City councils, park departments and campuses sweep plazas and footpaths every day and can't staff the early rounds. They need a driverless battery sweeper for outdoor paving. It takes up leaves, cans, cups, grit and dust, and leaves the waste in closed bags that the existing collection rounds pick up.

It works among pedestrians, in sun and rain, and passes park gates and goods lifts between sites. Depot staff must be able to change whatever wears, and push a stalled machine aside. Purchase is by tender: price is scored beside running cost and repairability, so this is a middle-priced product.

The maker is a medium-sized machine builder. It has welding, machining, sheet, tube, plastics, coating and electronics work in house or nearby, and suppliers for castings, mouldings, forgings, rubber and drives.

| Need | Target or limit |
|---|---|
| Volume | 200 a year |
| Size in transit | at most 2,250 long, 1,250 wide, 1,450 mm high |
| Empty mass | at most 380 kg |
| Swept width | at least 1,400 mm |
| Sweeping speed | at least 5 km/h |
| Ramps | 10 %, with a full bag |
| Running time | 5 h at a mean draw of 1,500 W |
| Electrical system | 48 V |
| Bag | at least 15 litres |
| Load on the waste floor | 60 kg |
| Weather | IP55 to IEC 60529 |
| Existing charging docks | two level contact bars, 465 and 497 mm above ground, on a 600 mm arm whose underside is 400 mm up; 50 A |

## Design

**What the rounds ask**

1. **Load cases.** I allow 418 kg empty, an estimate to be weighed, plus 40 kg for 20 litres of wet sand. On a 10 % ramp the slope takes 447 N, rolling at 2 % takes 90 N and the roller's drag 48 N: 585 N in all, with the discs raised. A kerb striking a brush is taken as 500 N.

2. **Energy.** 1,500 W for 5 h is 7.5 kWh. Two 48 V, 100 Ah iron-phosphate packs hold 9.6 kWh. One pack of that size would weigh about 86 kg; two of 43 kg can each be lifted out, though 21.5 kg a person over the sill is too much: a hoist has to be worked out whose arm fits the 25 mm left between lifted pack and hoop, and dips under the open door.

**Getting 1,400 mm swept through a 1,250 mm gate**

3. **Four discs and a roller.** A fixed disc that sweeps out to 700 mm from the centreline makes the machine 1,400 wide, which fails the gate. So the outer pair swings 45°. Swung out, each 400 mm disc covers 404 to 804 mm from the centreline. The roller ends at 270, so without an inner pair 134 mm a side would stay unswept. The inner discs cover 150 to 550.

4. **Three wheels.** Four wheels need suspension or a flexing frame to stay on uneven paving, and a steering linkage where the inner brushes work. Three always stand. Two 340 mm wheels drive at the rear; one 260 mm wheel steers ±80° in front.

5. **Arms that give way.** A worm gearmotor swings each outer arm through a 40 N m slip clutch, which lets go at 103 N on the brush (40 / 0.39 m). With the arm out, the sprung elbow yields first to a blow from ahead: 200 N × 0.128 m / 0.28 m = 91 N. Folded, the clutch holds up to 40 / 0.05 = 800 N from ahead, and the inner arms have none: both are still to be calculated for the kerb's 500 N.

6. **Brushes that float.** Each lift rod has a 22 mm slot in its eye. The brushes rest on its end and ride up over bumps. At the foot of a 10 % ramp the folded outer tips need about 63 mm; they have 48 raised and 19 of float.

**From road to closed bag**

7. **Roller and chute.** The 280 mm roller turns at 500 rpm, a tip speed of 7.3 m/s. That could throw litter 2.7 m up without air drag; the chute's crest is at 0.66 m. The rockers pivot only 120 mm above the road, so 48 N of drag changes the roller's pressure by 20 N. A pivot at 265 mm would change it by 44 N, over half of the 80 N wanted. Rubber flaps close the tunnel; the middle three in front lift for cans. A 66 mm can passes under the front wall, 80 mm up; pick-up of cups, leaves, grit and dust is to be tested.

8. **Film tube, not a tipping hopper.** A hopper leaves loose waste, and single bags need someone to fit them. A cassette of tube hangs round the throat. A jaw presses it on a heated bar, which makes two seams and cuts between them. The bag then slides down a 23° stainless floor and out under the rear tray. A blower draws the next bag open; a fan pulls dust through a pleated filter.

**Structure and skin**

9. **One welded steel frame.** Rails are S235 hollow section, 60 × 40 × 3. Chute, hopper and bag chamber are 2 mm S235, welded tight to the 3 mm side plates. A bolted aluminium frame would need a seal at each of those joints.

10. **Formed panels.** At 200 a year, injection moulds for metre-long panels don't pay. The skin is 3 mm vacuum-formed ABS; only the side pods are moulded. ABS grows about 3 mm a metre more than aluminium in the sun, so flanks and doors lie on 2 mm of elastic tape.

**Axes: what each needs and has**

| Axis | Needs | Has |
|---|---|---|
| Rear wheel | 585 N × 0.17 m / 2 = 50 N m | 55 N m, peak 140 |
| Steering at standstill | 0.8 × 2,943 N × 0.085 m / 4 = 50 N m | 45 N m, peak 110, which covers short turns at rest |
| Outer swing | 40 N × 0.39 m = 15.6 N m | 18 N m |
| Disc | 40 N at the 0.2 m tip = 8 N m, which limits the pressure set | 8 N m, peak 16 |
| Roller | 80 N × 0.6 × 0.14 m = 6.7 N m | 9 N m after the 2:1 belt |
| Lifts: outer, inner, roller | about 490, 170 and 465 N, to be tested | 1,500 N each |
| Tray | about 7 kg × 9.81 × 0.2 m / 0.072 m = 190 N | 1,500 N |
| Litter gate | about 0.9 kg × 9.81 × 0.04 m = 0.35 N m | 2 N m |
| Jaw | sealing pressure, to be tested | 2 × 150 N |

At the wheel's 300 kg rating, its centre lies 37 mm outside the outer bearing. The 30 mm C45 axle then sees 2,943 × 37 / 2,651 = 41 MPa, and 500 N sideways at the ground adds 500 × 170 / 2,651 = 32 MPa. Even trebled by the sharp shoulder, the 73 MPa stay under C45's 280 or so in rotating bending. The outer of two 6206 bearings takes (2,943 × 79 + 500 × 170) / 42 = 7.6 kN, under its static 11.2 kN; the steering stem has taper roller bearings.

**Making**

- Sheet parts: laser cut and folded where needed; most are then welded and powder coated. The holes of the lift, rocker and tray pivots are reamed or tapped after welding.
- Rails and posts: sawn tube; the two hoops are bent.
- Hubs, axles and shafts: turned; the shafts' seats for rolling bearings are ground.
- Panels: vacuum formed, router trimmed and painted. Forming asks for flared pockets and rounded rims.
- Flaps and gaskets: cut on steel-rule dies.
- Bought: gearmotors, push rods, brushes, wheels, packs, filter, fan, drivers, sensors and lamps.

**Wiring and safety**

- Drivers stand on a rack behind the nose and a shelf between the packs. Cables run along the rails, with free loops at the arms.
- Stop buttons, bumper, guard rings, tray edge and hatch switch act on a safety relay. It drops the drives and closes the wheel brakes.
- The bumper stands only 11 mm proud, far too little to stop in from 1.66 m/s. Lidar, sonars and cameras must limit the speed; the bumper is the last resort. They act only through the computer, so a safety-rated laser scanner at the nose must also trip the relay, as must the rear safety camera in reverse. The relay's nine inputs are taken, so a larger one is needed; the scanner's place and field, clear of the brush arms, are to be worked out.

**Assembly and service**

1. Weld and coat the frame; set nuts, blower and level sensors.
2. Fit outer carriers, inner arms, gate, flaps and roller rockers.
3. Fit wheel drives, outer arms and steering head.
4. Fit seal bar, jaw, guard, tray, shaker, filter lid and lidar.
5. Fit rack and electrics, then the nose, tail, deck and flanks.
6. Lift in the packs; fit doors and rear wheels.
7. Fit disc brushes and roller shells from below, filter and film through the rear hatch.

In service, step 7 is repeated without removing a body panel other than the magnetic rear cover. The rear wheels unbolt from outside. Flaps, belt, front wheel and heater band wear too: how depot staff reach them is to be worked out. A pull knob behind each door releases that wheel's brake for pushing.

**Check against the brief**

| Target | Verdict |
|---|---|
| 200 a year, middle price | processes suit the volume; not costed: price and running cost must be worked out before a tender |
| Transit size | met: about 2,017 × 1,100 × 1,283 mm, within 2,250 × 1,250 × 1,450 |
| 380 kg | missed: about 418 kg estimated, 86 of it batteries; at least 38 kg, and whatever scanner and spray add, must come out of the steelwork, its gauges to be recalculated, or the buyer be asked to allow it |
| Swept 1,400 mm | met once the arms are about 5.1° down; 1,608 over the tips. At first touch, near 4.9°, the tilted discs sweep less |
| 5 km/h | met: 560°/s on 340 mm wheels is 6.0 km/h |
| 10 % ramp | met on torque with the discs raised and no spray water aboard; to be recalculated with a full tank; wet grip and tipping to be tested |
| 5 h | met with new packs: 9.6 / 1.5 = 6.4 h, or 5.1 h if only 80 % of the charge is used; once a worn pair gives less than 7.5 kWh, it must be changed |
| 48 V | met: packs and main drives are 48 V; a converter makes 24 and 12 V |
| 15 litre bag | not shown: 0.065 m² throat × 0.24 m = 15.6 litres, less what the welded bottom seam takes from the corners; to be measured on filled bags. If it falls short, mouth and fill level must rise |
| 60 kg on the floor | met: 600 N × 342 mm / 8 over 376 mm³ is 68 MPa; the bar under the mouth, with half the load, sees 300 N × 564 mm / 8 over 225 mm³ = 94 MPa. S235 yields at 235 |
| IP55 | to be tested: the body is open below, so each unit needs its own sealing. Motors, push rods, drivers, lamps, sensors, controls and safety edges are bought to IP55 or better; only the heater band, inside the bag chamber, and the dock's bare contacts, dead until a charger feeds them, have no rating |
| Docks | met: bars at 465 and 497 mm, rated 50 A; the brush motors, 285 mm high, pass under the arm's 400 |

Other weak spots: the level sensors don't weigh, so a bag of wet sand can reach 40 kg, too much for one person. Strain gauges under the chamber's floor, zeroed at each new bag, must make the jaw close it sooner, at a weight to be settled with the collection crews; how truly they weigh is to be tested. The fill sensors call a bag full at 405 mm above the road, so that its waste slides out 4 mm under the rear mouth's upper edge; at 420 mm it would stand about 10 mm too high. A heap, or the slack film above, still has to give way there, which is to be tested. There is no water spray, so the discs raise dust on dry grit. People nearby would breathe it: the discs need spray nozzles, a pump and a tank, whose place and mass, empty and full, are to be worked out. Ramps steeper than about 11 % will bend the folded outer bristles.

**Open points**

Not yet in the model that follows:

- Holding up release: nose scanner, the rear camera's line to a larger relay, bag weighing, spray, access to flaps, belt, front wheel and heater band, and the cut in mass.
- Needed before the first packs go in: the hoist arm.

design.py (build123d, millimetres) builds the pieces and their assembly, and ends with product, the parts list, where each made piece names the folder of its shop programs. Its other words: bodies: what moves as one, the first standing still; joins: how the copies of a body hold; joints: a tree, each at 0 in the pose drawn; stops: copies that meet at the end of a range; loops: pins that close a linkage; couples: gears, screws, belts and cables; followers: pushed along until they touch; rolls: how it runs on the floor; springs: their two ends; cables: drawn only; order: each copy with the way it comes from, and how far; show: about six seconds of the product at work; along: threaded on before the wire is fixed; bends: pressed aside as the other moves; carries: the load of its use; yearly: how many are made in a year; spec: the ratings, loads, sizes and flows of such a product; drives: what moves each axis; tools: tool points with their payload. Part 1 of 7:

FILE: design.py
"""J110 driverless outdoor sweeper. The nose points to -y, +x is the robot's left; paired pieces are drawn for the left."""

import functools
import math

from build123d import *


# Skin: one side outline (the crease), a shoulder all round it, and a crown between the shoulders
HALF, SHOULDER, CROWN, WALL, GAP = 460, 46, 68, 3, 2
NOSE, NOSE_R, LEAN = (280, 762), 190, 3
TAIL_Y, TAIL_R, CREASE_LOW = 1466, 70, 108
CREASE_TOP = NOSE[1] + NOSE_R
CROWN_R = ((HALF - SHOULDER) ** 2 / (CROWN - SHOULDER) + CROWN + SHOULDER) / 2
MIDDLE, FLANK = 384, 387  # where the middle panels end and the side panels begin
SKIRT_Z, CHIN_Z, WAIST_Z, APRON_Y, DOOR_Y = 80, 255, 510, 78, 1000
FASCIA_Z, FASCIA_R, DECK_END, DECK_R = 333, 70, 1300, 80
NOTCH = [(305, CHIN_Z + 5), (455, SKIRT_Z)]  # the sill's slant behind the inner brush
ARCH_R, ARCH_DEPTH, ARCH_SEAM_R = 186, 16, 250
STRIP_Y, STRIP_H, STRIP_T, STRIP_RIM, STRIP_DENT = (128, 965), 60, 3, 6, 1
SEAM_W, SEAM_DEPTH, SEAM_END = 2, 0.8, 1330  # the seam along the crease and across the tail is a routed line
REAR_STRIP_Y, GAUGE_Y, GAUGE_H = (1036, 1395), (1085, 1300), 22
SIDE_SONARS, REAR_SONARS = (163, 194), (1333, 1364)
FRONT_SONAR_X, REAR_SONAR_X, FRONT_SONAR_Z, REAR_SONAR_Z, SONAR_PITCH, SONAR_D = 430, 446, 432, 345, 32, 14
DOOR_DENT, DOOR_DENT_DEPTH = (385, 900, 630, 850), 20
GROOVE = (450, 757, 183, 207)
SIDE_LAMP, SIDE_LAMP_SIZE = (212, 735), (294, 70)
LATCH, LATCH_SIZE = (544, 569), (132, 28)
POD, POD_DEPTH, POD_R, POD_CHIN, POD_EYE, TAIL_LAMP_Y = (1032, 1390, 668, 862), 58, 40, 1120, (1135, 772), 1215
INLET = (1040, 1196, 550, 644)
RECESS_Y, RECESS_X, RECESS_TOP, RECESS_FLARE, COVER_X, COVER_Z, COVER_DEPTH = 1470, 352, 860, 14, 332, (385, 775), 41
COVER_NOTCH, TAIL_SCREWS = (308, 470), [(x, z) for x in (306, -306) for z in (575, 735)]
HEADLAMP, EYE, WINDOW_Z, DOCK_Z, CONTACT_Z, BEACON_Y = (290, 430), (288, 727), 738, 372, (497, 465), 367
CAMERA_ANGLE, REAR_CAMERA_Y, REAR_DEPTH_X, INFRARED_Z, INFRARED_X = 23, 1506, -105, 422, (-42, -14, 14, 42)
CONSOLE_X, CONSOLE_Y, CONSOLE_Z, CONSOLE_TOP, CONSOLE_R = 255, (555, 1238), 1003, 1213, 480
CONSOLE_LEAN, CONSOLE_SLOPE, CONSOLE_DENT = 22, 32, 6
RIB_X, RIB_Y, STOP_Y, LIDAR_Y, ANTENNA_Y = 324, (350, 1150), 1241, 985, 1086
SCREEN, SCREEN_SIZE, SCREEN_LEAN = (272, 868, 1072), (215, 132), 31
HELM_UP, HELM_OUT, BUTTONS = 126, 110, [(50, 64), (86, 64), (122, 64), (104, 97)]
FITTING_D, FITTING_HOLE = 22, 22.5  # the 22 mm hole of panel fittings

# Wheels and steering
AXLE, TYRE_D, TYRE_W, TRACK, WHEEL_PCD, WHEEL_FACE = (1045, 170), 340, 90, 840, 100, 416
STEER_Y, FRONT_D, FRONT_W, STEER_RANGE = 185, 260, 85, 80
FORK_GAP, FORK_TOP = 100, 280
DRIVE_PCD, DRIVE_FLANGE = 140, 158

# Chassis, all
RAIL_W, RAIL_H, RAIL_WALL, RAIL_Z, TUBE, TUBE_WALL = 40, 60, 3, 320, 25, 2
CHUTE_X, SIDE_T, SHEET, PLATE, LUG_T = 282, 3, 2, 8, 10
RAIL_IN, RAIL_TOP = CHUTE_X + SIDE_T, RAIL_Z + RAIL_H
RAIL_X, RAIL_OUT = RAIL_IN + RAIL_W / 2, RAIL_IN + RAIL_W
FRONT_RAIL_Y, MID_RAIL_Y, REAR_RAIL_Y, RAIL_END, NOSE_RAIL_X = 79, 360, 1108, 1330, 150
HOOP_X, HOOP_OUT, HOOP_FOOT, HOOP_END = 365, 15, 270, 1440
HOOP_UNDER = CREASE_TOP + HOOP_OUT - TUBE
CARRIER_T, BED = 4, 2  # ABS grows 3 mm a metre more than aluminium in the sun: a bed of elastic adhesive takes that up
CARRIER_X = HALF - WALL - BED - CARRIER_T
WAIST_TUBE_Z, WAIST_TUBE_Y, POST_Y, TOP_TUBE_Z = 562, (102.3, 440), 985, HOOP_UNDER - TUBE / 2
REAR_POST, REAR_STUB = (HOOP_END - TUBE / 2, 780), (1270, WAIST_Z)
TUNNEL_Y, TUNNEL_Z, HOPPER_Y, HOPPER_TOP, CREST_Z, BAG_DECK_Z = (492, 804), (60, 255), (1130, 1448), 802, 665, 560
THROAT, THROAT_R, MOUTH = (160, 1176, 1386), 50, (252, 94, 384)  # the film tube is 974 round, so it lies flat 487 wide
LUG_REACH, ROD_LUG_REACH, PIVOT_D, PIVOT_Z, PIVOT_GAP = 55, 28, 12, 265, 1.5
CHEEK_X = RAIL_IN + LUG_T + PIVOT_GAP + PLATE / 2
FRONT_BLOCKS, BROW_BLOCK, ROOF_BLOCKS = (297, 620), 65, (330, 1180, 1360)
HINGE, HINGE_Y, DOOR_RANGE = (404, 984), (390, 905), 70

# Brushes and their arms
BRUSH_D, BRUSH_H, DISC_D, DISC_T, TUFTS, BRUSH_PCD = 400, 135, 230, 22, 84, 66
HEAD_Z = BRUSH_H + 20  # from the tips to the gearbox's foot
GEARBOX, GEARBOX_H, GEARBOX_HOLES, MOTOR_D, MOTOR_REACH = 76, 72, 60, 66, 200
OUTER, ARM_HEADING, GUARD_R, GUARD_SPAN, GUARD_TURN = (345, -242, 48), 142, 140, 236, 120
SWING, SWING_RANGE, LINK_Z, LINK_T = (295, 145), 45, 227, 10
ELBOW, ELBOW_RANGE, ELBOW_STOP, BAR = (275, -55.5), 15, 42, 25  # along and across the outer link, from the brush
ELBOW_PIN_D, ELBOW_BUSH_D, ELBOW_PIN_L = 16, 18, 28.2
STRUT_ANCHOR, STRUT_EYE = (338, 46), (150, -84)
LIFT, LIFT_RANGE, LIFT_EYE, CARRIER_TOP = (MID_RAIL_Y - RAIL_W / 2 - LUG_REACH, 350), (-8, 1), (290, 470), 400
LIFT_STOP, INNER_STOP = 1.5, 9  # degrees up, at which steel meets steel when an arm bounces
INNER, INNER_PIVOT, INNER_RANGE = (350, 225, 25), (455, PIVOT_Z), (-11, 8)
INNER_TUBE, INNER_EYE, INNER_ROD_X, CROSS_TUBE_D = (405, 205), (455, 405), 110, 30

# Roller, bagger, tray, filter and electrics, all
ROLLER, ROLLER_D, ROLLER_L, ROLLER_ROWS, ROLLER_SCREW_X = (650, 172), 280, 540, 8, 250
# The rockers' pivot lies low: the road's drag adds little to the roller's pressure, and the roller sinks straight down the front wall as it wears. The shells are changed at 25 of wear
ROCKER_PIVOT, ROCKER_RANGE, ROCKER_TUBE, ROCKER_EYE, ROLLER_MOTOR = (938, 120), (-14.5, 5.5), (890, 110), (1020, 105), (875, 195)
SPRING_X, SPRING_EYE, SPRING_LUG = -105, (915, 250), (REAR_RAIL_Y - RAIL_W / 2 - ROD_LUG_REACH, RAIL_Z + RAIL_H / 2)  # a spring carries half of the rockers' weight
SPRING_WIRE, SPRING_D, SPRING_COILS, SPRING_HOOK, SHORT_PIN = 2.5, 20, 39.5, 22, 10
PULLEY_TEETH, BELT_PITCH, BELT_W, BELT_X, CAP_PCD, MOTOR_PCD = (28, 56), 5, 15, CHEEK_X + 35, 72, 72
FLAP_T, FLAP_GAP, STRAP, FRONT_LIP = 4, 3, (20, 3), 20  # the front wall ends higher, so that cans pass under it
FLAP, SKIRT = (560, 72, (-240, -80, 80, 240)), (332, 68, (-145, -72, 72, 145), 48)  # length, height of the screws, their places, and how much the ends rise
FRONT_FLAP, FRONT_FLAP_X = (110, FLAP[1] + FRONT_LIP, (-32, 32)), (0, 112, -112, 224, -224)  # five flaps close the front down to the road; the middle three hang on a gate, which lifts for cans and cups
GATE, GATE_X, GATE_T, GATE_GAP, GATE_RANGE = (TUNNEL_Y[0] - SHEET - ROD_LUG_REACH, 124), 168, 4, 5, 80
JAW_Z, JAW_X, JAW_ROD_DROP, JAW_OPEN, JAW_LEAD, JAW_MOTOR_D, HEATER_LEAD = 484, 262, 27, 1400, 4, 32, (225, 0)
TRAY_PIVOT, TRAY_BAR, TRAY_EYE, TRAY_ANCHOR, TRAY_RANGE, TRAY_X = (1455, 395), (1487, 388), (1373, 442.5), (1373, 720), 72, 262
BAND_L, BAND_T, PAD_T, PAD_SQUEEZE = 500, 6, 3, 1
GUARD_Z, HATCH_SIZE, HATCH_Z, HATCH_T, HOPPER_DOOR = (416, 796), (540, 272), 626, 3, (228, 622, 744)
TRAY_HOOD, TRAY_SEAL_D = [(1455, 394), (1500, 402), (1572, 300), (1552, 142), (1455, 83)], 18
FILTER_Y, FILTER_SIZE, LID_SIZE, LID_RIM, LID_SEAL, FAN, SHAKER_X, SHAKER_UP = 1240, (380, 280, 56), (500, 354, 106), 26, 2, (85, 1160), -110, 30
GASKET_T = 3  # closed-cell foam, squeezed to LID_SEAL, the height of its spacers
SEAL_T, SEAL_GAP = 6, 4  # soft foam and the gap that it closes, at what the user takes out: hatch, filter and cassette
GUARD_Y = HOPPER_Y[1] + LID_SEAL
# A pack is low enough to be lifted over the sill and out under the hoop, with the door open. Its feet drop into the shelf, and a slotted stay holds each end
PACK, PACK_SIZE, PACK_FEET, PACK_FOOT_H = (361, (WAIST_TUBE_Y[1] + POST_Y) / 2), (144, 480, 355), [(150, -8), (-150, -8)], 6
RACK_Z, RACK_X, RACK_Y = WAIST_TUBE_Z + TUBE / 2, 310, (90, 452)
SUPPLY_X, STAY_SCREW, STAY_FEET, RELEASE_X = 278, (400, 600), [(14, 0), (-14, 0)], 345
BOARD, BOARD_AT, BOARD_HOLES, BOARD_BOX = (140, 100, 1.6), (15, 190), (130, 90), (166, 126, 50)
ROD_SHUT, LIFT_ROD_SIZE, TRAY_ROD_SIZE = 125, (50, 8), (150, 10)  # a push rod is this much longer than its stroke; stroke and pin of each kind
FLOAT = 22  # slot in each lift ram: the brushes rest on its inner end, and ride up over bumps by their own weight
KEY_SHAFT, KEY_W, KEYSEAT_W = 20, 6, 5.98  # DIN 6885 A key, 6 x 6, tight in its seat (P9)
FIT = 0.01  # a side: a keyed end is so much loose (g6)
K5, H7 = 0.006, 0.005  # a side: a shaft is so much tight in its bearing, and the standing outer ring so much free in its housing
NUT_HOLE, SMALL_NUT_HOLE = 7, 6  # for M5 and M4 blind rivet nuts

X, Y, Z = Vector(1, 0, 0), Vector(0, 1, 0), Vector(0, 0, 1)
CUT, KEEP = Mode.SUBTRACT, Mode.INTERSECT
UP = (Align.CENTER, Align.CENTER, Align.MIN)
DOWN = (Align.CENTER, Align.CENTER, Align.MAX)


def sin(a):
    return math.sin(math.radians(a))


def cos(a):
    return math.cos(math.radians(a))


def tan(a):
    return math.tan(math.radians(a))


def side(x=0):
    return Plane.YZ.offset(x)


def front(y=0):
    return Plane.XZ.offset(-y)


def level(z=0):
    return Plane.XY.offset(z)


def rect(u0, u1, v0, v1, r=0):
    return [(u0, v0, r), (u1, v0, r), (u1, v1, r), (u0, v1, r)]


def centred(w, h, r=0, at=(0, 0)):
    return rect(at[0] - w / 2, at[0] + w / 2, at[1] - h / 2, at[1] + h / 2, r)


def oval(w, h, at=(0, 0)):
    return centred(w, h, min(w, h) / 2 - 0.5, at)


def ring(d, count, start=0, at=(0, 0), step=None):
    return [(at[0] + d / 2 * cos(a), at[1] + d / 2 * sin(a)) for a in (start + k * (step or 360 / count) for k in range(count))]


def corners(w, h):
    return [(u * w / 2, v * h / 2) for u in (1, -1) for v in (1, -1)]


def lowered(point, pivot_at, angle):
    """Where a point (y, z) of a raised arm lies when the arm is so many degrees lower."""
    return tuple(Vector(pivot_at) + (Vector(point) - Vector(pivot_at)).rotate(Axis.Z, angle))[:2]


def outline(plane, points, grow=0):
    """A sketch through points (u, v) or (u, v, corner radius), grown all round."""
    with BuildSketch(plane) as sketch:
        Polygon(*[p[:2] for p in points], align=None)
        for u, v, r in (p for p in points if len(p) > 2 and p[2]):
            fillet(sketch.vertices().sort_by_distance((u, v, 0))[0], r)
        if grow:
            offset(amount=grow)
    return sketch.sketch


def lobes(plane, *discs):
    """A sketch of discs (u, v, radius), each joined to the next by their tangents."""
    with BuildSketch(plane) as sketch:
        for (u0, v0, r0), (u1, v1, r1) in zip(discs, discs[1:]):
            way, flare = math.degrees(math.atan2(v1 - v0, u1 - u0)), math.degrees(math.acos((r0 - r1) / math.hypot(u1 - u0, v1 - v0)))
            a, b, c, d, e, f = [(u + r * cos(way + t), v + r * sin(way + t)) for u, v, r, turns in ((u0, v0, r0, (flare, 180, -flare)), (u1, v1, r1, (-flare, 0, flare))) for t in turns]
            with BuildLine():
                ThreePointArc(a, b, c), Line(c, d), ThreePointArc(d, e, f), Line(f, a)
            make_face()
    return sketch.sketch


def prism(plane, points, depth, mode=Mode.ADD, grow=0):
    """Feature: an outline extruded from its plane."""
    extrude(outline(plane, points, grow), abs(depth), dir=plane.z_dir * math.copysign(1, depth), mode=mode)


def rounds(plane, d, points, depth, mode=Mode.ADD):
    """Feature: round bosses standing on a plane."""
    with BuildSketch(plane) as sketch:
        with Locations(*points):
            Circle(d / 2)
    extrude(sketch.sketch, abs(depth), dir=plane.z_dir * math.copysign(1, depth), mode=mode)


def holes(plane, d, points, depth):
    """Feature: holes from a plane, along its normal or (depth < 0) against it."""
    rounds(plane, d, points, depth, CUT)


def spun(points, mode=Mode.ADD, arc=360):
    """Feature: a profile (radius, z) revolved about z."""
    revolve(outline(Plane.XZ, points), Axis.Z, arc, mode=mode)


def folded(plane, path, t, width, r=None):
    """Feature: sheet that lies left of a path, bent at inside radius r, centred on the plane."""
    r, points = r or t, [Vector(*p) for p in path]
    ways = [(b - a).normalized() for a, b in zip(points, points[1:])]
    lefts = [Z.cross(w) for w in ways]
    mitres = [lefts[0], *((a + b) / (1 + a.dot(b)) for a, b in zip(lefts, lefts[1:])), lefts[-1]]
    turns = [0, *(math.copysign(1, a.cross(b).Z) for a, b in zip(ways, ways[1:])), 0]
    near = [(p.X, p.Y, k and r + t * (k > 0)) for p, k in zip(points, turns)]
    far = [(p.X + m.X * t, p.Y + m.Y * t, k and r + t * (k < 0)) for p, m, k in zip(points, mitres, turns)]
    prism(plane.offset(-width / 2), near + far[::-1], width)


def dent(plane, points, height, flare, wall=0, r=0):
    """The room of a formed pocket: its floor on the plane, its sides flaring. With wall, as the sheet's far side has it."""
    grow = wall * (1 - sin(flare)) / cos(flare) + (height + wall) * tan(flare)
    mouth = outline(Plane.XY, [(u, -v, *r) for u, v, *r in points[::-1]], grow).face()
    room = Solid.extrude_taper(mouth, Z * (height + wall), flare)
    if r:
        room = room.fillet(r + wall, room.faces().sort_by(Axis.Z)[-1].edges())
    return room.moved(plane.offset(height).location * Rot(180, 0, 0))


def impress(part, room, r, mode=CUT):
    """Feature: a pocket or boss of a formed panel, blended into the surface round it."""
    add(room, mode=mode)
    fillet(part.edges(Select.NEW), r)


def block(x0, x1, y0, y1, z0, z1):
    return Solid.make_box(x1 - x0, y1 - y0, z1 - z0, Plane((x0, y0, z0)))


def place(at, z=Z, x=None):
    """A place whose z and x axes point as given."""
    z = Vector(z).normalized()
    return Plane(at, x_dir=x or (Y if abs(z.X) > 0.9 else X - z * z.X), z_dir=z).location


def across(spot):
    """The mirror place on the robot's right, for a piece that is symmetric in its own x."""
    p = Plane(spot)
    return place((-p.origin.X, p.origin.Y, p.origin.Z), (-p.z_dir.X, p.z_dir.Y, p.z_dir.Z), (p.x_dir.X, -p.x_dir.Y, -p.x_dir.Z))


def pair(*spots, flip=Location()):
    """The left places, then the right ones."""
    return [*spots, *(across(s) * flip for s in spots)]


def spots(frame, points, z=0, flip=False):
    return [frame * Pos(u, v, z) * Rot(180 * flip, 0, 0) for u, v in points]


def other_hand(shape):
    with BuildPart() as part:
        add(shape.mirror(Plane.YZ))
    return part.part


def rise(x):
    """How far the skin stands outside the crease at x, and how far it leans there."""
    flat, x = HALF - SHOULDER, abs(x)
    if x / CROWN_R < flat / (CROWN_R - SHOULDER):
        lean = math.degrees(math.asin(x / CROWN_R))
        return CROWN - CROWN_R * (1 - cos(lean)), lean
    lean = math.degrees(math.asin((x - flat) / SHOULDER))
    return SHOULDER * cos(lean), lean


def nose(z):
    """The crease's frame up the front: x across, z outward."""
    return place((0, NOSE[0] - NOSE_R / cos(LEAN) - (NOSE[1] - z) * tan(LEAN), z), (0, -cos(LEAN), sin(LEAN)))


def brow(angle):
    return place((0, NOSE[0] - NOSE_R * cos(angle), NOSE[1] + NOSE_R * sin(angle)), (0, -cos(angle), sin(angle)))


def roof(y):
    return place((0, y, CREASE_TOP))


def stern(z):
    return place((0, TAIL_Y, z), Y)


def on_skin(frame, x=0, sunk=0):
    out, lean = rise(x)
    return frame * Pos(x, 0, out) * Rot(0, math.copysign(lean, x), 0) * Pos(0, 0, -sunk)


def on_nose(x, z, sunk=0):
    return on_skin(nose(z - rise(x)[0] * sin(LEAN)), x, sunk)


# Seats of what the skin carries
HEADLAMP_SEAT = place(on_nose(*HEADLAMP).position + Y * 34, -Y)
WINDOW_SEAT, DOCK_SEAT = place(on_nose(0, WINDOW_Z + 16).position + Y * 42, -Y), on_nose(0, DOCK_Z, 16)
FRONT_SONAR_SEAT, REAR_SONAR_SEAT = on_nose(FRONT_SONAR_X, FRONT_SONAR_Z, 5), on_skin(stern(REAR_SONAR_Z), REAR_SONAR_X, 5)
CORNER_SONARS = [(0, SONAR_PITCH / 2), (0, -SONAR_PITCH / 2)]
CONSOLE_SIDE = place((CONSOLE_X, 0, CONSOLE_Z), (cos(CONSOLE_LEAN), 0, sin(CONSOLE_LEAN)), Y) * Pos(0, 0, -CONSOLE_DENT)
CONSOLE_BACK = place((0, CONSOLE_Y[1], CONSOLE_Z), (0, cos(CONSOLE_LEAN), sin(CONSOLE_LEAN)), -X) * Pos(0, 0, -CONSOLE_DENT)
HELM_SEAT, LIDAR_SEAT, ANTENNA_SEAT = CONSOLE_BACK * Pos(0, HELM_UP), Pos(0, LIDAR_Y, CONSOLE_TOP - 3), Pos(0, ANTENNA_Y, CONSOLE_TOP - 3)
SCREEN_SEAT = place(SCREEN, (cos(SCREEN_LEAN), 0, sin(SCREEN_LEAN)), Y)
SCREEN_STAND = 48  # from the console to the screen's socket
MAST_HOLES, MAST_LEAD, LIDAR_D = ring(68, 2, 45), (-21, 21), 88  # the screws stand clear of the top tube
HELM_FEET, HELM_LEAD = [(44, 0), (-44, 0)], (0, 22)
FASCIA_FITTINGS = [on_skin(brow(CAMERA_ANGLE)), WINDOW_SEAT, DOCK_SEAT, *pair(HEADLAMP_SEAT), *pair(on_nose(*EYE))]
DECK_FITTINGS = [on_skin(roof(BEACON_Y), 0, 1), ANTENNA_SEAT, *pair(on_skin(roof(STOP_Y), RIB_X)), *spots(CONSOLE_BACK, BUTTONS)]
REAR_CAMERA_SEAT = place((0, REAR_CAMERA_Y, RECESS_TOP + (REAR_CAMERA_Y - RECESS_Y) * tan(RECESS_FLARE)), (0, sin(RECESS_FLARE), -cos(RECESS_FLARE)))
REAR_DEPTH_SEAT = REAR_CAMERA_SEAT * Pos(REAR_DEPTH_X)
CONTACT_SEAT = on_nose(0, sum(CONTACT_Z) / 2, 2)


# ---- Skin. Each *_form(wall) is the body that a panel is formed to: wall = 0 its outside, wall = WALL its tool.

@functools.cache
def hull(wall=0):
    flat, r = HALF - SHOULDER, SHOULDER - wall
    lean = math.degrees(math.asin(flat / (CROWN_R - SHOULDER)))
    shoulders = [[(s * (flat + r * sin(a)), r * cos(a)) for a in (90, 45, lean)] for s in (1, -1)]
    rim = [Edge.make_three_point_arc(*p) for p in (*shoulders, (shoulders[0][2], (0, CROWN - wall), shoulders[1][2]))]
    low, back = CREASE_LOW + TAIL_R, TAIL_Y - TAIL_R
    turns = [((nose(low).position.Y + TAIL_R / cos(LEAN), low), TAIL_R, 270, 180 - LEAN), (NOSE, NOSE_R, 180 - LEAN, 90), ((back, CREASE_TOP - TAIL_R), TAIL_R, 90, 0), ((back, low), TAIL_R, 0, -90)]

    def station(centre, radius, angle):
        return Plane((0, centre[0] + radius * cos(angle), centre[1] + radius * sin(angle)), x_dir=X, z_dir=(0, -sin(angle), cos(angle)))

    faces = []
    for (centre, radius, start, end), following in zip(turns, turns[1:] + turns[:1]):
        first, last = station(centre, radius, start), station(centre, radius, end)
        faces += [Face.revolve(first * edge, start - end, Axis((0, *centre), -X)) for edge in rim]
        faces += [Face.extrude(last * edge, station(*following[:3]).origin - last.origin) for edge in rim]
    faces += [Face(Wire([e for f in faces for e in f.edges() if abs(e.center().X - s * (HALF - wall)) < 0.001])) for s in (1, -1)]
    return Solid(Shell(faces)).fix()


def sheet_of(form, room):
    """Feature: the formed sheet, as far as it lies in the room."""
    add(form(0).intersect(room))
    add(form(WALL), mode=CUT)


def pierce(seats, d=FITTING_HOLE, points=((0, 0),)):
    for seat in seats:
        holes(Plane(seat).offset(3), d, points, -WALL - 6)


FASCIA_EDGE = [(-MIDDLE, FASCIA_Z, FASCIA_R), (MIDDLE, FASCIA_Z, FASCIA_R), (MIDDLE, 1100), (-MIDDLE, 1100)]
DECK_EDGE = [(-MIDDLE, NOSE[0] + GAP / 2), (MIDDLE, NOSE[0] + GAP / 2), (MIDDLE, DECK_END, DECK_R), (-MIDDLE, DECK_END, DECK_R)]
STRIP_EDGE = [(STRIP_Y[k], WAIST_Z + s * STRIP_H / 2, 4 if k else STRIP_H / 2 - 1) for k, s in ((0, -1), (1, -1), (1, 1), (0, 1))]
REAR_STRIP_EDGE = [(REAR_STRIP_Y[k], WAIST_Z + s * STRIP_H / 2, STRIP_H / 2 - 1 if k else 2) for k, s in ((0, -1), (1, -1), (1, 1), (0, 1))]
CREASE = [(nose(CREASE_LOW).position.Y, CREASE_LOW, TAIL_R), (TAIL_Y, CREASE_LOW, TAIL_R), (TAIL_Y, CREASE_TOP, TAIL_R), (nose(CREASE_TOP).position.Y, CREASE_TOP, NOSE_R)]
ARCH_EDGE = [(AXLE[0] - ARCH_R, -100, 5), (AXLE[0] + ARCH_R, -100, 5), (AXLE[0] + ARCH_R, AXLE[1] + ARCH_R - 4, ARCH_R - 1), (AXLE[0] - ARCH_R, AXLE[1] + ARCH_R - 4, ARCH_R - 1)]
QUARTER_EDGE = [(AXLE[0] - ARCH_SEAM_R, 0), (1600, 0), (1600, 1100), (DOOR_Y, 1100), (DOOR_Y, AXLE[1] + ARCH_SEAM_R - 10, 12), (AXLE[0] - ARCH_SEAM_R, AXLE[1] + ARCH_SEAM_R - 70, 180)]
FLANK_PLANE = side(HALF + 5)
GAUGE_LEAD, SCREEN_LEAD = (GAUGE_Y[0] + 30, WAIST_Z), (SCREEN[1] + 45, 56)
SEAM_HOLES = [GAUGE_LEAD, REAR_STUB, *((y, WAIST_Z) for y in REAR_SONARS)]
POD_LEAD, POD_SCREWS = (1300, 765), [(1110, 825), (1345, 825), (1345, 705), (1175, 705)]


RIM, BOND = 6, 0.1  # radius round the rims of pockets; a glue line


def crease_seam(start=0):
    """The room of the seam between a flank and its shoulder, from y = start back."""
    with BuildPart() as seam:
        for grow, mode in ((-SEAM_W / 2, Mode.ADD), (-1.5 * SEAM_W, CUT)):
            prism(side(HALF - SEAM_DEPTH), CREASE, 2 * SEAM_DEPTH, mode, grow)
        prism(side(HALF - SEAM_DEPTH), rect(-50, start, 0, 1100), 2 * SEAM_DEPTH, CUT)
    return seam.part


def strip_dent(edge):
    """The sunk field of a strip, inside its rim."""
    (y0, z0, r0), _, (y1, z1, r1), _ = edge
    return [(y, z, max(r - STRIP_RIM, 5)) for (y, z, _), r in zip(rect(y0 + STRIP_RIM, y1 - STRIP_RIM, z0 + STRIP_RIM, z1 - STRIP_RIM), (r0, r1, r1, r0))]


def window(wall):
    """The pocket of the depth camera, its sill falling away from the lens."""
    with BuildPart() as part:
        prism(side(-100), [(-h, s * (25 + wall / cos(flare) + h * tan(flare))) for s, flare, h in ((-1, 48, -wall), (-1, 48, 62), (1, 14, 62), (1, 14, -wall))], 200)
        prism(level(-150), [(s * (48 + wall / cos(10) + h * tan(10)), -h) for s, h in ((1, -10), (-1, -10), (-1, 70), (1, 70))], 300, KEEP)
        fillet([e for e in part.edges() if e.center().Y > -60], 5 + wall)
    return part.part.moved(Pos(WINDOW_SEAT.position))


@functools.cache
def fascia_form(wall):
    with BuildPart() as part:
        add(hull(wall).intersect(block(-400, 400, -50, NOSE[0] + 12, FASCIA_Z - 14, 1100)))
        for seat in pair(HEADLAMP_SEAT):
            impress(part, dent(Plane(seat), oval(98, 98), 50, 25, wall, 4), RIM - wall)
        impress(part, window(wall), RIM - wall)
        impress(part, dent(Plane(DOCK_SEAT), centred(62, 36, 10), 25, 25, wall, 4), RIM - wall)
        add(dent(Plane(CONTACT_SEAT), centred(128, 60, 8), 6, 70, wall), mode=CUT)
    return part.part


def make_fascia():
    with BuildPart() as part:
        sheet_of(fascia_form, block(-MIDDLE, MIDDLE, -50, NOSE[0] - GAP / 2, FASCIA_Z, 1100))
        prism(front(-50), [(-MIDDLE - 1, 1100), (-MIDDLE - 1, FASCIA_Z - 1, FASCIA_R), (MIDDLE + 1, FASCIA_Z - 1, FASCIA_R), (MIDDLE + 1, 1100)], -400, KEEP)
        pierce([*FASCIA_FITTINGS, CONTACT_SEAT])
        pierce([on_nose(x, INFRARED_Z) for x in INFRARED_X], 8)
    return part.part


@functools.cache
def apron_form(wall):
    with BuildPart() as part:
        add(hull(wall).intersect(block(-500, 500, -50, APRON_Y + 1, CHIN_Z - 14, WAIST_Z + 14)))
        for seat in pair(FRONT_SONAR_SEAT):
            impress(part, dent(Plane(seat), oval(20, 54), 8, 42, wall, 3), 4 - wall)
    return part.part


def make_apron():
    with BuildPart() as part:
        sheet_of(apron_form, block(-500, 500, -50, APRON_Y - GAP / 2, CHIN_Z, WAIST_Z - GAP / 2))
        prism(front(-50), FASCIA_EDGE, -200, CUT, GAP)
        pierce(pair(FRONT_SONAR_SEAT), SONAR_D, CORNER_SONARS)
    return part.part


@functools.cache
def door_form(wall):
    y0, y1, z0, z1 = DOOR_DENT
    floor = place((HALF - DOOR_DENT_DEPTH, y0, 0), (y1 - y0 - 20, -DOOR_DENT_DEPTH, 0), (DOOR_DENT_DEPTH, y1 - y0 - 20, 0))
    with BuildPart() as part:
        add(hull(wall).intersect(block(FLANK - 12, 500, -50, DOOR_Y + 14, WAIST_Z - 14, 1100)))
        add(dent(Plane(floor), rect(0, y1 - y0 + 40, z0, z1, 14), DOOR_DENT_DEPTH + 4, 60, wall), mode=CUT)
    return part.part


SIDE_LAMP_SEAT = place((HALF, *SIDE_LAMP), X, (0, sin(LEAN), cos(LEAN)))


@functools.cache
def make_left_door():
    with BuildPart() as part:
        sheet_of(door_form, block(FLANK, 500, -50, DOOR_Y - GAP / 2, WAIST_Z + GAP / 2, 1100))
        prism(FLANK_PLANE, STRIP_EDGE, -20, CUT, GAP)
        prism(FLANK_PLANE, centred(*LATCH_SIZE, 4, LATCH), -20, CUT, 0.5)
        prism(Plane(SIDE_LAMP_SEAT).offset(5), oval(SIDE_LAMP_SIZE[0] - 12, SIDE_LAMP_SIZE[1] - 12), -20, CUT)
        add(crease_seam(), mode=CUT)
    return part.part


def make_right_door():
    return other_hand(make_left_door())


@functools.cache
def sill_form(wall):
    with BuildPart() as part:
        add(hull(wall).intersect(block(HALF - 33, 500, APRON_Y - 14, DOOR_Y + 14, SKIRT_Z - 12, WAIST_Z + 45)))
        impress(part, dent(side(HALF - 11), rect(*GROOVE, 11), 14, 30, wall, 4), RIM - wall)
    return part.part


@functools.cache
def make_left_sill():
    with BuildPart() as part:
        sheet_of(sill_form, block(HALF - 20, 500, APRON_Y + GAP / 2, DOOR_Y, SKIRT_Z, WAIST_Z - GAP / 2))
        prism(side(HALF), STRIP_EDGE, -WALL)
        prism(FLANK_PLANE, [(0, CHIN_Z), (NOTCH[0][0], CHIN_Z, 30), (NOTCH[1][0], SKIRT_Z - 1), (NOTCH[1][0], 0), (0, 0)], -40, CUT)
        prism(FLANK_PLANE, QUARTER_EDGE, -40, CUT, GAP / 2)
        holes(FLANK_PLANE, SONAR_D + 2, [(y, WAIST_Z) for y in SIDE_SONARS], -20)
    return part.part


def make_right_sill():
    return other_hand(make_left_sill())


@functools.cache
def lower_quarter_form(wall):
    with BuildPart() as part:
        add(hull(wall).intersect(block(FLANK - 12, 500, AXLE[0] - ARCH_SEAM_R - 14, 1600, 0, WAIST_Z + 14)))
        add(dent(side(HALF - ARCH_DEPTH), ARCH_EDGE, ARCH_DEPTH + 3, 69, wall), mode=CUT)
        impress(part, dent(Plane(REAR_SONAR_SEAT), oval(20, 54), 8, 42, wall, 3), 4 - wall)
    return part.part


@functools.cache
def make_left_lower_quarter():
    with BuildPart() as part:
        sheet_of(lower_quarter_form, block(FLANK, 500, 0, 1600, SKIRT_Z, WAIST_Z - GAP / 2))
        prism(FLANK_PLANE, QUARTER_EDGE, -100, KEEP, -GAP / 2)
        prism(FLANK_PLANE, ARCH_EDGE, -60, CUT, -4)
        holes(FLANK_PLANE, SONAR_D, SEAM_HOLES, -20)
        pierce([REAR_SONAR_SEAT], SONAR_D, CORNER_SONARS)
        add(crease_seam(SEAM_END), mode=CUT)
    return part.part


def make_right_lower_quarter():
    return other_hand(make_left_lower_quarter())


@functools.cache
def upper_quarter_form(wall):
    return hull(wall).intersect(block(FLANK - 12, 500, DOOR_Y - 14, 1600, WAIST_Z - 14, 1100))[0]


@functools.cache
def make_left_upper_quarter():
    with BuildPart() as part:
        sheet_of(upper_quarter_form, block(FLANK, 500, DOOR_Y + GAP / 2, 1600, WAIST_Z + GAP / 2, 1100))
        holes(FLANK_PLANE, SONAR_D, SEAM_HOLES, -20)
        holes(FLANK_PLANE, 24, [POD_LEAD], -20)
        holes(FLANK_PLANE, 7, POD_SCREWS, -20)
        add(crease_seam(), mode=CUT)
    return part.part


def make_right_upper_quarter():
    with BuildPart() as part:
        add(make_left_upper_quarter())
        prism(FLANK_PLANE, rect(*INLET, 12), -20, CUT, -5)
    return other_hand(part.part)


TAIL_FOOT, TAIL_SEAM = SKIRT_Z + 25, CREASE_TOP - TAIL_R + GAP  # a seam along the recess's upper rim
HATCH_TAB = (316, 625, 685)
JAMB_SEAM = [(x, TAIL_Y + rise(x)[0] - SEAM_DEPTH) for x in (RECESS_X + 4, MIDDLE + 4)]
HATCH_WAY = [(HATCH_SIZE[0] / 2 + 16, 0, COVER_Z[1] - 9), (HATCH_TAB[0] + 6, HATCH_TAB[1] - 13, HATCH_TAB[2] + 13)]  # behind the rear cover


@functools.cache
def tail_roof_form(wall):
    return hull(wall).intersect(block(-400, 400, DECK_END - DECK_R, 1600, TAIL_SEAM - 5, 1100))[0]


def make_tail_roof():
    with BuildPart() as part:
        sheet_of(tail_roof_form, block(-MIDDLE, MIDDLE, DECK_END - DECK_R + 28, 1600, TAIL_SEAM + GAP / 2, 1100))
        prism(level(900), DECK_EDGE, 200, CUT, GAP)
    return part.part


@functools.cache
def tail_form(wall):
    with BuildPart() as part:
        add(hull(wall).intersect(block(-400, 400, RECESS_Y - 12, 1600, TAIL_FOOT - 7, TAIL_SEAM + 14)))
        add(dent(Plane(place((0, RECESS_Y, 0), Y, -X)), rect(-RECESS_X, RECESS_X, -100, RECESS_TOP, 45), 75, RECESS_FLARE, wall, 4), mode=CUT)
        fillet(part.edges(Select.NEW).filter_by_position(Axis.Z, TAIL_FOOT, TAIL_SEAM), RIM - wall)
    return part.part


def make_tail():
    with BuildPart() as part:
        sheet_of(tail_form, block(-MIDDLE, MIDDLE, 0, 1600, TAIL_FOOT, TAIL_SEAM - GAP / 2))
        for opening in (rect(12 - RECESS_X, RECESS_X - 12, 0, BAG_DECK_Z - 20, 20), *(rect(-x, x, z0, z1, 8) for x, z0, z1 in HATCH_WAY)):
            prism(front(RECESS_Y + 10), opening, 40, CUT)
        holes(front(RECESS_Y + 5), 9, TAIL_SCREWS, 20)
        pierce([REAR_CAMERA_SEAT, REAR_DEPTH_SEAT])
        for s in (1, -1):
            prism(level(WAIST_Z - SEAM_W / 2), [(s * x, y) for x, y in (*JAMB_SEAM, *((x, y + 5) for x, y in JAMB_SEAM[::-1]))][::s], SEAM_W, CUT)
    return part.part


@functools.cache
def cover_form(wall):
    with BuildPart() as part:
        add(dent(front(RECESS_Y + COVER_DEPTH), rect(-COVER_X, COVER_X, COVER_Z[0] - 60, COVER_Z[1], 45), COVER_DEPTH + 17, 4, -wall))
        fillet(part.faces().sort_by(Axis.Y)[-1].edges(), 8 - wall)
    return part.part


def make_rear_cover():
    """Pulls off its four magnets, to reach the hatch."""
    with BuildPart() as part:
        sheet_of(cover_form, block(-400, 400, RECESS_Y + 0.5, 1600, COVER_Z[0], 1100))
        prism(front(RECESS_Y), rect(-COVER_NOTCH[0], COVER_NOTCH[0], 0, COVER_NOTCH[1], 8), -60, CUT)
    return part.part


SCOOP, SCOOP_L, SCOOP_FLARE = place((0, CONSOLE_Y[0] + 30, CONSOLE_Z + 18), (0, -sin(20), cos(20))), 230, 25
SCOOP_GRILLE = 25
SCOOP_BACK, SCOOP_VENTS = SCOOP * Pos(0, SCOOP_L) * Rot(90 - SCOOP_FLARE, 0, 0), [(10 * k, SCOOP_GRILLE + v) for k in range(-6, 7) for v in (-5, 5)]
MICROPHONE_SEAT = SCOOP_BACK * Pos(-106, SCOOP_GRILLE)


def console(wall):
    foot, height, lean = CONSOLE_Z - 60, 320, tan(CONSOLE_LEAN)
    with BuildPart() as part:
        prism(side(-300), [(CONSOLE_Y[0] - 60 / tan(CONSOLE_SLOPE), foot), (CONSOLE_Y[1] + 60 * lean, foot), (CONSOLE_Y[1] - (height - 60) * lean, foot + height), (CONSOLE_Y[0] + (height - 60) / tan(CONSOLE_SLOPE), foot + height)], 600, grow=-wall)
        rounds(front(1400), 2 * (CONSOLE_R - wall), [(0, CONSOLE_TOP - CONSOLE_R)], 1100, KEEP)
        top = part.faces().filter_by(GeomType.CYLINDER).sort_by(SortBy.AREA)[-1]
        fillet(top.edges().sort_by(Axis.Y)[0], 150 - wall)
        prism(front(1400), [(s * (CONSOLE_X - h * lean), CONSOLE_Z + h) for s, h in ((-1, -80), (1, -80), (1, height), (-1, height))], 1100, KEEP, -wall)
        edges = [e for e in part.edges() if e.bounding_box().max.Z > CONSOLE_Z and (e.bounding_box().size.X < 200 or e.center().Y > LIDAR_Y)]
        fillet(edges, 24 - wall)
    return part.part


@functools.cache
def deck_form(wall):
    with BuildPart() as part:
        add(hull(wall).intersect(block(-400, 400, NOSE[0] - 14, DECK_END + 14, CONSOLE_Z - 20, 1100)))
        impress(part, console(wall).intersect(block(-400, 400, 0, 1600, CONSOLE_Z - 15, 1300)), RIM + wall, Mode.ADD)
        impress(part, dent(Plane(SCOOP), [(-175, 16, 14), (175, 16, 14), (135, SCOOP_L, 14), (-135, SCOOP_L, 14)], 100, SCOOP_FLARE, wall, 4), RIM - wall)
        for seat, hand in zip(pair(CONSOLE_SIDE), (1, -1)):
            add(dent(Plane(seat), [(hand * u, v, r) for u, v, r in ((805 if hand > 0 else 935, 39, 4), (1158, 39, 8), (1118, 136, 8), (888 if hand > 0 else 1055, 136, 8))], CONSOLE_DENT + 1 - wall, 72, wall), mode=CUT)
        add(dent(Plane(CONSOLE_BACK), [(-160, 47, 14), (160, 47, 14), (120, 163, 14), (-120, 163, 14)], CONSOLE_DENT + 1 - wall, 72, wall), mode=CUT)
        add(dent(Plane(LIDAR_SEAT), rect(-50, 50, -51, ANTENNA_Y - LIDAR_Y + 50, 20), 6, 68, wall), mode=CUT)
        add(dent(Plane(DECK_FITTINGS[0]), centred(70, 70, 33), 6, 68, wall), mode=CUT)  # a flat for the beacon
        for x in (RIB_X, -RIB_X):
            impress(part, dent(level(on_skin(roof(0), x).position.Z + 7).rotated((0, 180, 0)), rect(-x - 8, 8 - x, *RIB_Y, 6), 14, 40, -wall, RIM), 3 + wall, Mode.ADD)
    return part.part


def make_deck():
    with BuildPart() as part:
        sheet_of(deck_form, block(-MIDDLE, MIDDLE, NOSE[0] + GAP / 2, DECK_END, CONSOLE_Z - 10, 1300))
        prism(level(900), DECK_EDGE, 400, KEEP)
        pierce([*DECK_FITTINGS, MICROPHONE_SEAT])
        pierce([SCOOP_BACK], 6, SCOOP_VENTS)
        pierce([LIDAR_SEAT], LIDAR_D + 4)
        pierce([HELM_SEAT], 16, [*HELM_FEET, HELM_LEAD])
        pierce([CONSOLE_SIDE], 14, [SCREEN_LEAD])
    return part.part


def make_side_strip():
    with BuildPart() as part:
        prism(side(-STRIP_T / 2), STRIP_EDGE, STRIP_T)
        prism(side(STRIP_T / 2), strip_dent(STRIP_EDGE), -STRIP_DENT, CUT)
        holes(side(-5), SONAR_D, [(y, WAIST_Z) for y in SIDE_SONARS], 10)
    return part.part


def make_rear_strip():
    with BuildPart() as part:
        prism(side(-STRIP_T / 2), REAR_STRIP_EDGE, STRIP_T)
        prism(side(-STRIP_T / 2), strip_dent(REAR_STRIP_EDGE), STRIP_DENT, CUT)
        prism(side(-5), rect(*GAUGE_Y, WAIST_Z - GAUGE_H / 2, WAIST_Z + GAUGE_H / 2, 3), 10, CUT, 0.5)
        holes(side(-5), SONAR_D, [(y, WAIST_Z) for y in REAR_SONARS], 10)
    return part.part


@functools.cache
def pod_form(wall):
    y0, y1, z0, z1 = POD
    with BuildPart() as part:
        add(dent(Plane(place((HALF + POD_DEPTH, 0, 0), -X)), [(y, -z, r) for y, z, r in ((y0 - 8, z1 - 2, 18), (y1 - 2, z1 - 2, POD_R), (y1 - 2, z0 + 2, POD_R), (POD_CHIN, z0 + 2, POD_R))], POD_DEPTH, 2, -wall, 16))
    return part.part


def pod_body():
    """The pod before it is hollowed, with the flange under its chin and the ribs on its top."""
    y0, y1, z0, z1 = POD
    with BuildPart() as part:
        add(pod_form(0))
        prism(side(HALF), [(y0, z0 + 3, POD_R - 12), (POD_CHIN + 60, z0 + 3), (POD_CHIN + 60, z1 - 30), (y0, z1 - 30)], WALL)
        with Locations(*spots(side(HALF).location, [(POD_CHIN + 36 * k, z1 - 1) for k in range(6)])):
            Cone(3, 2, POD_DEPTH - 16, align=UP)
    return part.part


@functools.cache
def make_left_pod():
    with BuildPart() as part:
        add(pod_body())
        add(pod_form(WALL), mode=CUT)
        with Locations(*spots(side(HALF).location, POD_SCREWS)):
            Cone(6.3, 6.9, POD_DEPTH - 2, align=UP)
            Cone(2.7, 2.2, POD_DEPTH - 5, align=UP, mode=CUT)
        holes(side(HALF + POD_DEPTH), SONAR_D, [POD_EYE, POD_LEAD], -5)
    return part.part


def make_right_pod():
    return other_hand(make_left_pod())


def make_tail_lamp():
    with BuildPart() as part:
        add(pod_form(-3))
        add(pod_form(0), mode=CUT)
        prism(side(HALF + 12), rect(TAIL_LAMP_Y, POD[1] + 30, POD_LEAD[1] - 20, POD_LEAD[1] + 20, 19), 80, KEEP)
        rounds(side(HALF + POD_DEPTH), SONAR_D - 1, [POD_LEAD], -14)
    return part.part


def make_screen_mount():
    """A hood from the screen's back to the console."""
    with BuildPart() as part:
        prism(Plane(SCREEN_SEAT), centred(*SCREEN_SIZE, 8), -60, grow=-4)
        prism(Plane(SCREEN_SEAT), centred(*SCREEN_SIZE, 8), -60, CUT, -7)
        add(deck_form(0).moved(Location(Plane(CONSOLE_SIDE).z_dir * BOND)), mode=CUT)
    return part.part


TAPE_X, SEAL_X, DOOR_LIP, QUARTER_LIP = HOOP_X + TUBE / 2 + 1, (MIDDLE - 3, FLANK + 12), (-50, DOOR_Y - GAP / 2), (DOOR_Y + GAP / 2, 1600)


def make_seam_tape():
    """Behind the seam of fascia and deck.."""
    with BuildPart() as part:
        add(hull(WALL).intersect(block(-TAPE_X, TAPE_X, NOSE[0] - 18, NOSE[0] + 18, CREASE_TOP, 1100)))
        add(hull(WALL + 1.5), mode=CUT)
    return part.part


def make_roof_tape():
    """Behind the seam of deck and tail roof.."""
    with BuildPart() as part:
        add(hull(WALL).intersect(block(-TAPE_X, TAPE_X, DECK_END - DECK_R, 1600, CREASE_TOP, 1100)))
        add(hull(WALL + 1.5), mode=CUT)
        prism(level(900), DECK_EDGE, 200, KEEP, 14)
        prism(level(900), DECK_EDGE, 200, CUT, -12)
    return part.part


@functools.cache
def make_side_seal(y0, y1):
    """A lip under a side panel's edge, which reaches under the middle panels and closes the slot.."""
    with BuildPart() as part:
        add(hull(WALL).intersect(block(*SEAL_X, y0, y1, WAIST_Z + 5, 1100)))
        add(hull(WALL + 1.5), mode=CUT)
    return part.part


def make_vent_membrane():
    with BuildPart() as part:
        prism(level(-WALL), centred(144, 28, 4, (0, SCOOP_GRILLE)), -0.5)
    return part.part


def make_bumper():
    """Safety edge under the nose, bent round both corners."""
    with BuildPart() as part:
        add(hull(-11).intersect(block(-500, 500, -50, APRON_Y - 8, CHIN_Z - 1, CHIN_Z + 15)))
        add(hull(0), mode=CUT)
    return part.part


BLOCK_L, BLOCK_BEVEL, INSERT_HOLE = 50, rise(HOOP_X)[1], 9
BLOCK_H = rise(HOOP_X)[0] - WALL / cos(BLOCK_BEVEL) - HOOP_OUT


def make_panel_block():
    """Bonded behind a panel."""
    with BuildPart() as part:
        prism(Plane.XY, centred(TUBE, BLOCK_L), 2 * BLOCK_H)
        split(bisect_by=Plane((0, 0, BLOCK_H), z_dir=(sin(BLOCK_BEVEL), 0, cos(BLOCK_BEVEL))), keep=Keep.BOTTOM)
        holes(Plane.XY, INSERT_HOLE, [(0, 0)], 2 * BLOCK_H)
    return part.part


def make_brow_block():
    """The same, where the panel curves both ways.."""
    with BuildPart() as part:
        prism(Plane.XY, centred(TUBE - 1, 30, 4), 2 * BLOCK_H)
        add((brow(BROW_BLOCK) * Pos(HOOP_X, 0, HOOP_OUT)).inverse() * hull(WALL), mode=KEEP)
        holes(Plane.XY, INSERT_HOLE, [(0, 0)], 2 * BLOCK_H)
    return part.part


CARRIER_SCREWS = [*((y, WAIST_TUBE_Z) for y in (*WAIST_TUBE_Y, POST_Y)), (POST_Y, TOP_TUBE_Z), REAR_STUB]
REBATE_Z = LATCH[1] - 16


def carrier_outline(x, t):
    """Feature: the side carrier's frame, with its windows and lead holes."""
    ear, (first, second), low = WAIST_TUBE_Z + 16, WAIST_TUBE_Y, SKIRT_Z + 25
    prism(side(x), [(first - 15, 290, 8), (NOTCH[0][0] + 10, 290, 20), (NOTCH[1][0] + 15, low, 10), (805, low, 10), (805, 270, 20), (900, 415, 20), (1200, 415, 20), (1295, 270, 20), (1295, 130, 10), (1435, 130, 10), (1455, 200, 20), (1455, 895, 20), (1405, 945, 20),
                    (POST_Y - 15, 945, 6), (POST_Y - 15, REBATE_Z, 6), (second + 22, REBATE_Z, 4), (second + 15, ear, 6), (second - 15, ear, 6), (second - 22, REBATE_Z, 4), (first + 22, REBATE_Z, 4), (first + 15, ear, 6), (first - 15, ear, 6)], t)
    for window in (rect(125, 790, 325, 475, 20), rect(GROOVE[0] - 16, GROOVE[1] + 16, GROOVE[2] - 17, 265, 20), rect(DOOR_Y + 30, 1420, 540, 910, 10), rect(1330, 1420, 165, 475, 20)):
        prism(side(x), window, t, CUT)
    holes(side(x), 18, [GAUGE_LEAD, *((y, WAIST_Z) for y in SIDE_SONARS + REAR_SONARS)], t)

@functools.cache
def make_left_side_carrier():
    """Bonded behind the sill and both quarters."""
    with BuildPart() as part:
        carrier_outline(CARRIER_X, CARRIER_T)
        with Locations(*[place((CARRIER_X + CARRIER_T, y, z), X) for y, z in CARRIER_SCREWS]):
            CounterSinkHole(2.75, 5.6, CARRIER_T + 1, 90)
    return part.part


def make_right_side_carrier():
    return other_hand(make_left_side_carrier())


def make_flank_bed():
    with BuildPart() as part:
        carrier_outline(-BED / 2, BED)
        prism(side(-BED), rect(0, DOOR_Y + 5, WAIST_Z - 3, 1000), 2 * BED, CUT)
        holes(side(-BED), SONAR_D, [REAR_STUB], 2 * BED)
    return part.part


def make_door_seal():
    """Foam on the rebate."""
    with BuildPart() as part:
        prism(side(-GASKET_T / 2), rect(WAIST_TUBE_Y[0] + 10, POST_Y, REBATE_Z - 11, REBATE_Z - 1), GASKET_T)
    return part.part


DOOR_FRAME, DOOR_FLANGE, ARM_SCREW_DROP = (262, 962, REBATE_Z + 4, CREASE_TOP - 4), 24, 66
ARM_SCREWS = [(y + s, HINGE[1] - ARM_SCREW_DROP) for y in HINGE_Y for s in (22, -22)]
DOOR_WINDOW = [(DOOR_DENT[0] - 41, DOOR_DENT[2] - 40, 10), (DOOR_DENT[1] - 5, DOOR_DENT[2] - 4, 10), (DOOR_DENT[1] - 5, DOOR_DENT[3] + 4, 10), (DOOR_DENT[0] - 41, DOOR_DENT[3] + 40, 10)]
DOOR_NOTCH = (WAIST_TUBE_Y[1] - 26, LATCH[0] + LATCH_SIZE[0] / 2 + 2, LATCH[1] + LATCH_SIZE[1] / 2 + 1)


@functools.cache
def make_left_door_frame():
    """Carries the latch and the bonded door."""
    (y0, y1, z0, z1), face = DOOR_FRAME, CARRIER_X + CARRIER_T
    with BuildPart() as part:
        folded(level((z0 + z1) / 2), [(face - DOOR_FLANGE, y0), (face, y0), (face, y1), (face - DOOR_FLANGE, y1)], CARRIER_T, z1 - z0)
        for cut in (DOOR_WINDOW, rect(*DOOR_NOTCH[:2], 0, DOOR_NOTCH[2], 2)):
            prism(side(CARRIER_X), cut, CARRIER_T, CUT)
        with Locations(*[place((face, y, z), X) for y, z in ARM_SCREWS]):
            CounterSinkHole(2.75, 5.6, CARRIER_T + 1, 90)
    return part.part


def make_right_door_frame():
    return other_hand(make_left_door_frame())


def make_door_bed():
    y0, y1, z0, z1 = DOOR_FRAME
    with BuildPart() as part:
        prism(side(-BED / 2), rect(y0 + 10, y1 - 10, z0 + 2, z1 - 2, 5), BED)
        for cut in (DOOR_WINDOW, rect(DOOR_NOTCH[0], DOOR_NOTCH[1] + 14, 0, DOOR_DENT[2])):
            prism(side(-BED), cut, 2 * BED, CUT, 2)
    return part.part


# ---- Chassis: one weldment, all of it

def tube(length, w=TUBE, h=TUBE, wall=TUBE_WALL):
    """Feature: hollow section along z."""
    prism(Plane.XY, centred(w, h, wall + 1), length)
    prism(Plane.XY, centred(w - 2 * wall, h - 2 * wall, 1), length, CUT)


def make_rail(length):
    with BuildPart() as part:
        tube(length, RAIL_W, RAIL_H, RAIL_WALL)
    return part.part


def make_nose_rail():
    start = FRONT_RAIL_Y + RAIL_W / 2
    with BuildPart() as part:
        tube(MID_RAIL_Y - RAIL_W / 2 - start, RAIL_W, RAIL_H, RAIL_WALL)
        holes(side(-RAIL_W), 20, [(0, LIFT[0] - start)], 2 * RAIL_W)  # lets a key through to the carrier's inner pivot
    return part.part


def make_post(length):
    with BuildPart() as part:
        tube(length)
    return part.part


RACK_SCREW_X = 200


def make_waist_tube():
    with BuildPart() as part:
        tube(2 * CARRIER_X)
        holes(front(TUBE), NUT_HOLE, [(0, CARRIER_X + s * x) for s in (1, -1) for x in (RACK_SCREW_X, *(STAY_SCREW[0] + u for u, _ in STAY_FEET))], TUBE)
    return part.part


def make_middle_stub():
    with BuildPart() as part:
        tube(CARRIER_X - RAIL_X - TUBE / 2)
        holes(front(0), NUT_HOLE, [(0, CARRIER_X - STAY_SCREW[0] + u) for u, _ in STAY_FEET], TUBE)
    return part.part


BLOCK_FRAMES = [*(nose(z) for z in FRONT_BLOCKS), *(roof(y) for y in ROOF_BLOCKS)]
HOOP_MID, HINGE_SCREWS, BLOCK_HOLES = HOOP_OUT - TUBE / 2, (25, -25), (11.5, 16.5)


@functools.cache
def make_left_hoop():
    foot = (nose(HOOP_FOOT) * Pos(0, 0, HOOP_MID)).position
    bend = [(brow(a) * Pos(0, 0, HOOP_MID)).position for a in (LEAN, 45, 90)]
    with BuildPart() as part:
        with BuildLine() as path:
            Line(foot, bend[0]), ThreePointArc(*bend), Line(bend[2], (0, HOOP_END, bend[2].Z))
        section = Plane(foot, x_dir=X, z_dir=bend[0] - foot)
        sweep(outline(section, centred(TUBE, TUBE, TUBE_WALL + 1)), path.wire())
        sweep(outline(section, centred(TUBE - 2 * TUBE_WALL, TUBE - 2 * TUBE_WALL, 1)), path.wire(), mode=CUT)
        for frame in (*BLOCK_FRAMES, brow(BROW_BLOCK)):
            for d, depth in zip(BLOCK_HOLES, (TUBE, -TUBE)):  # the head passes the near wall and bears on the far one, whose wide hole lets the panel grow by 3.5
                holes(Plane(frame).offset(HOOP_MID), d, [(0, 0)], depth)
        for d, depth in ((5.5, TUBE), (9.5, -TUBE)):
            holes(side(), d, [(y + s, bend[2].Z) for y in HINGE_Y for s in HINGE_SCREWS], depth)
    return part.part


def make_right_hoop():
    return other_hand(make_left_hoop())


MAST_T = 5
COLUMN_L = ((HELM_SEAT * Pos(0, 0, -WALL - MAST_T)).position.Y - POST_Y - TUBE / 2) / cos(CONSOLE_LEAN)


def make_column():
    with BuildPart() as part:
        tube(COLUMN_L + TUBE)
        split(bisect_by=Plane((0, 0, COLUMN_L), z_dir=(0, -sin(CONSOLE_LEAN), cos(CONSOLE_LEAN))), keep=Keep.BOTTOM)
    return part.part
